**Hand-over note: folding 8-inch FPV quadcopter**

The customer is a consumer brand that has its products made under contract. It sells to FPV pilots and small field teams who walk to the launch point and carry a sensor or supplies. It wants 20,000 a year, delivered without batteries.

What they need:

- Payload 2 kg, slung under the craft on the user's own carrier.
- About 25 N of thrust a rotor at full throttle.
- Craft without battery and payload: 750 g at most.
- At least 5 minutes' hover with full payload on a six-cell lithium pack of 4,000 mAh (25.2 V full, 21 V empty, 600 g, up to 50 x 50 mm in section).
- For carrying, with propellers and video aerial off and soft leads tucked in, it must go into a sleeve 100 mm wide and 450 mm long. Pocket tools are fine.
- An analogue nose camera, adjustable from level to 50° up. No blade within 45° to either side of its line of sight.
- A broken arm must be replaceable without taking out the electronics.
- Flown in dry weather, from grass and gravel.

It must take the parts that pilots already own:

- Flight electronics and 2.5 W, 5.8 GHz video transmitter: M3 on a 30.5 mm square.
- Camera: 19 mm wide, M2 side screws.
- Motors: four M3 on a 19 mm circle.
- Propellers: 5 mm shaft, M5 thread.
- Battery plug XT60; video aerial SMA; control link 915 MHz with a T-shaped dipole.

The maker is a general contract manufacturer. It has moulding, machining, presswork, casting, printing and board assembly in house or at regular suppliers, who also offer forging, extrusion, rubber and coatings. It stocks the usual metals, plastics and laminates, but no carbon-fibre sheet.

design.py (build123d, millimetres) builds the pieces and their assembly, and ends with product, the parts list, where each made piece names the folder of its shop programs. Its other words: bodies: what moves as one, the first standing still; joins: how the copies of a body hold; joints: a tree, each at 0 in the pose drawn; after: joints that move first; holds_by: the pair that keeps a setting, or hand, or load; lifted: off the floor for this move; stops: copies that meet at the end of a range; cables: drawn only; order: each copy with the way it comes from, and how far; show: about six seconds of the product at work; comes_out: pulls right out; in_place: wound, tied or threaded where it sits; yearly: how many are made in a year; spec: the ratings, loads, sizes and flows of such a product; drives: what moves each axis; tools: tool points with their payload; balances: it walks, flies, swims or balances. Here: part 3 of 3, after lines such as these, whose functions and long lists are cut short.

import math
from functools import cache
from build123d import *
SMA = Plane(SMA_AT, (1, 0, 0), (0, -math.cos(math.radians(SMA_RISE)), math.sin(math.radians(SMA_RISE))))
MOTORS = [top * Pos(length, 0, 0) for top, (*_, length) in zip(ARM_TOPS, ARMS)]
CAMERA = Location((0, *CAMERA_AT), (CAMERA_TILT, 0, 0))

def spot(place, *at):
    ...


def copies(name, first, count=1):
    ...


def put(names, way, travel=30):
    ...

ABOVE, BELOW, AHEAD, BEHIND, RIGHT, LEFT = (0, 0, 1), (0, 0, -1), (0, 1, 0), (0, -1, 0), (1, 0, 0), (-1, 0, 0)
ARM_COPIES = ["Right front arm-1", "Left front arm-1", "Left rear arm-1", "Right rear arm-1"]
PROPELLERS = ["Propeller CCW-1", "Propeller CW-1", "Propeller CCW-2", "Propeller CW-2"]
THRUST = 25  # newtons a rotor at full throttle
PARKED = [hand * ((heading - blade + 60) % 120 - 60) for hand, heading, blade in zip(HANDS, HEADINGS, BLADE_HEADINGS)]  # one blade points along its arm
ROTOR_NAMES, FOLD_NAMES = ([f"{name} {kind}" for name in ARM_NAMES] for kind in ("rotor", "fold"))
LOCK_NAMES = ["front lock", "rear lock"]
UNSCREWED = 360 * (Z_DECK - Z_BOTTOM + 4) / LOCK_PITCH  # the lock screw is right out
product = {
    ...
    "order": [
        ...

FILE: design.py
        {"group": "nose", "steps": [{"put": ["Camera-1", "Lens glass-1"]}, put("Signal plug-1", CAMERA.position - spot(CAMERA, 0, 1, 0)),
                                    put("Right cheek-1", RIGHT), put("Camera washer-1", RIGHT), put("Camera screw-1", RIGHT),
                                    put("Crossbar-1", LEFT), put("Crossbar screw-1", RIGHT), put("Left cheek-1", LEFT), put("Camera washer-2", LEFT),
                                    put(["Camera screw-2", "Crossbar screw-2"], LEFT)]},
        put(copies("Cheek foot screw", 1, 2), BELOW), put(copies("Cheek block", 1, 2), ABOVE), put("@nose", ABOVE, 40),
        put("Top plate-1", ABOVE), put(copies("Top screw", 1, 6) + copies("Cheek top screw", 1, 2), ABOVE), put("Battery pad-1", ABOVE), put("Battery pad-2", ABOVE),
        {"put": ["Front strap-1", "Buckle-1"], "in_place": "threaded"}, {"put": ["Rear strap-1", "Buckle-2"], "in_place": "threaded"},
        put(["Antenna plug-1", "Video antenna-1"], SMA.z_dir),
        put(PROPELLERS, ABOVE), put(copies("Propeller nut", 1, 4), ABOVE),
    ],
    "show": [
        {"move": {**dict.fromkeys(LOCK_NAMES, UNSCREWED), ROTOR_NAMES[2]: PARKED[2] + 90, ROTOR_NAMES[3]: PARKED[3]}, "seconds": 0.5},
        {"move": dict(zip(FOLD_NAMES, (35, 35, 24, 24))), "seconds": 0.8},
        {"move": dict.fromkeys(FOLD_NAMES, 0), "seconds": 0.8},
        {"move": {**dict.fromkeys(LOCK_NAMES, 0), "camera tilt": 35}, "seconds": 0.7},
        {"move": {**dict.fromkeys(ROTOR_NAMES, 2160), "camera tilt": 0}, "seconds": 3.4, "steady": True},
    ],
    "spec": {"grams": 600, "volts": 25.2, "mates": [["Deck plate-1", "holes 30.5"], *[[name, "PCD 19"] for name in ARM_COPIES], ["Motor shaft-1", "M5"]],
             "loads": [{"on": base, "newtons": THRUST, "way": list(ABOVE), "at": list(motor.position)} for base, motor in zip(copies("Motor base", 1, 4), MOTORS)]},
}
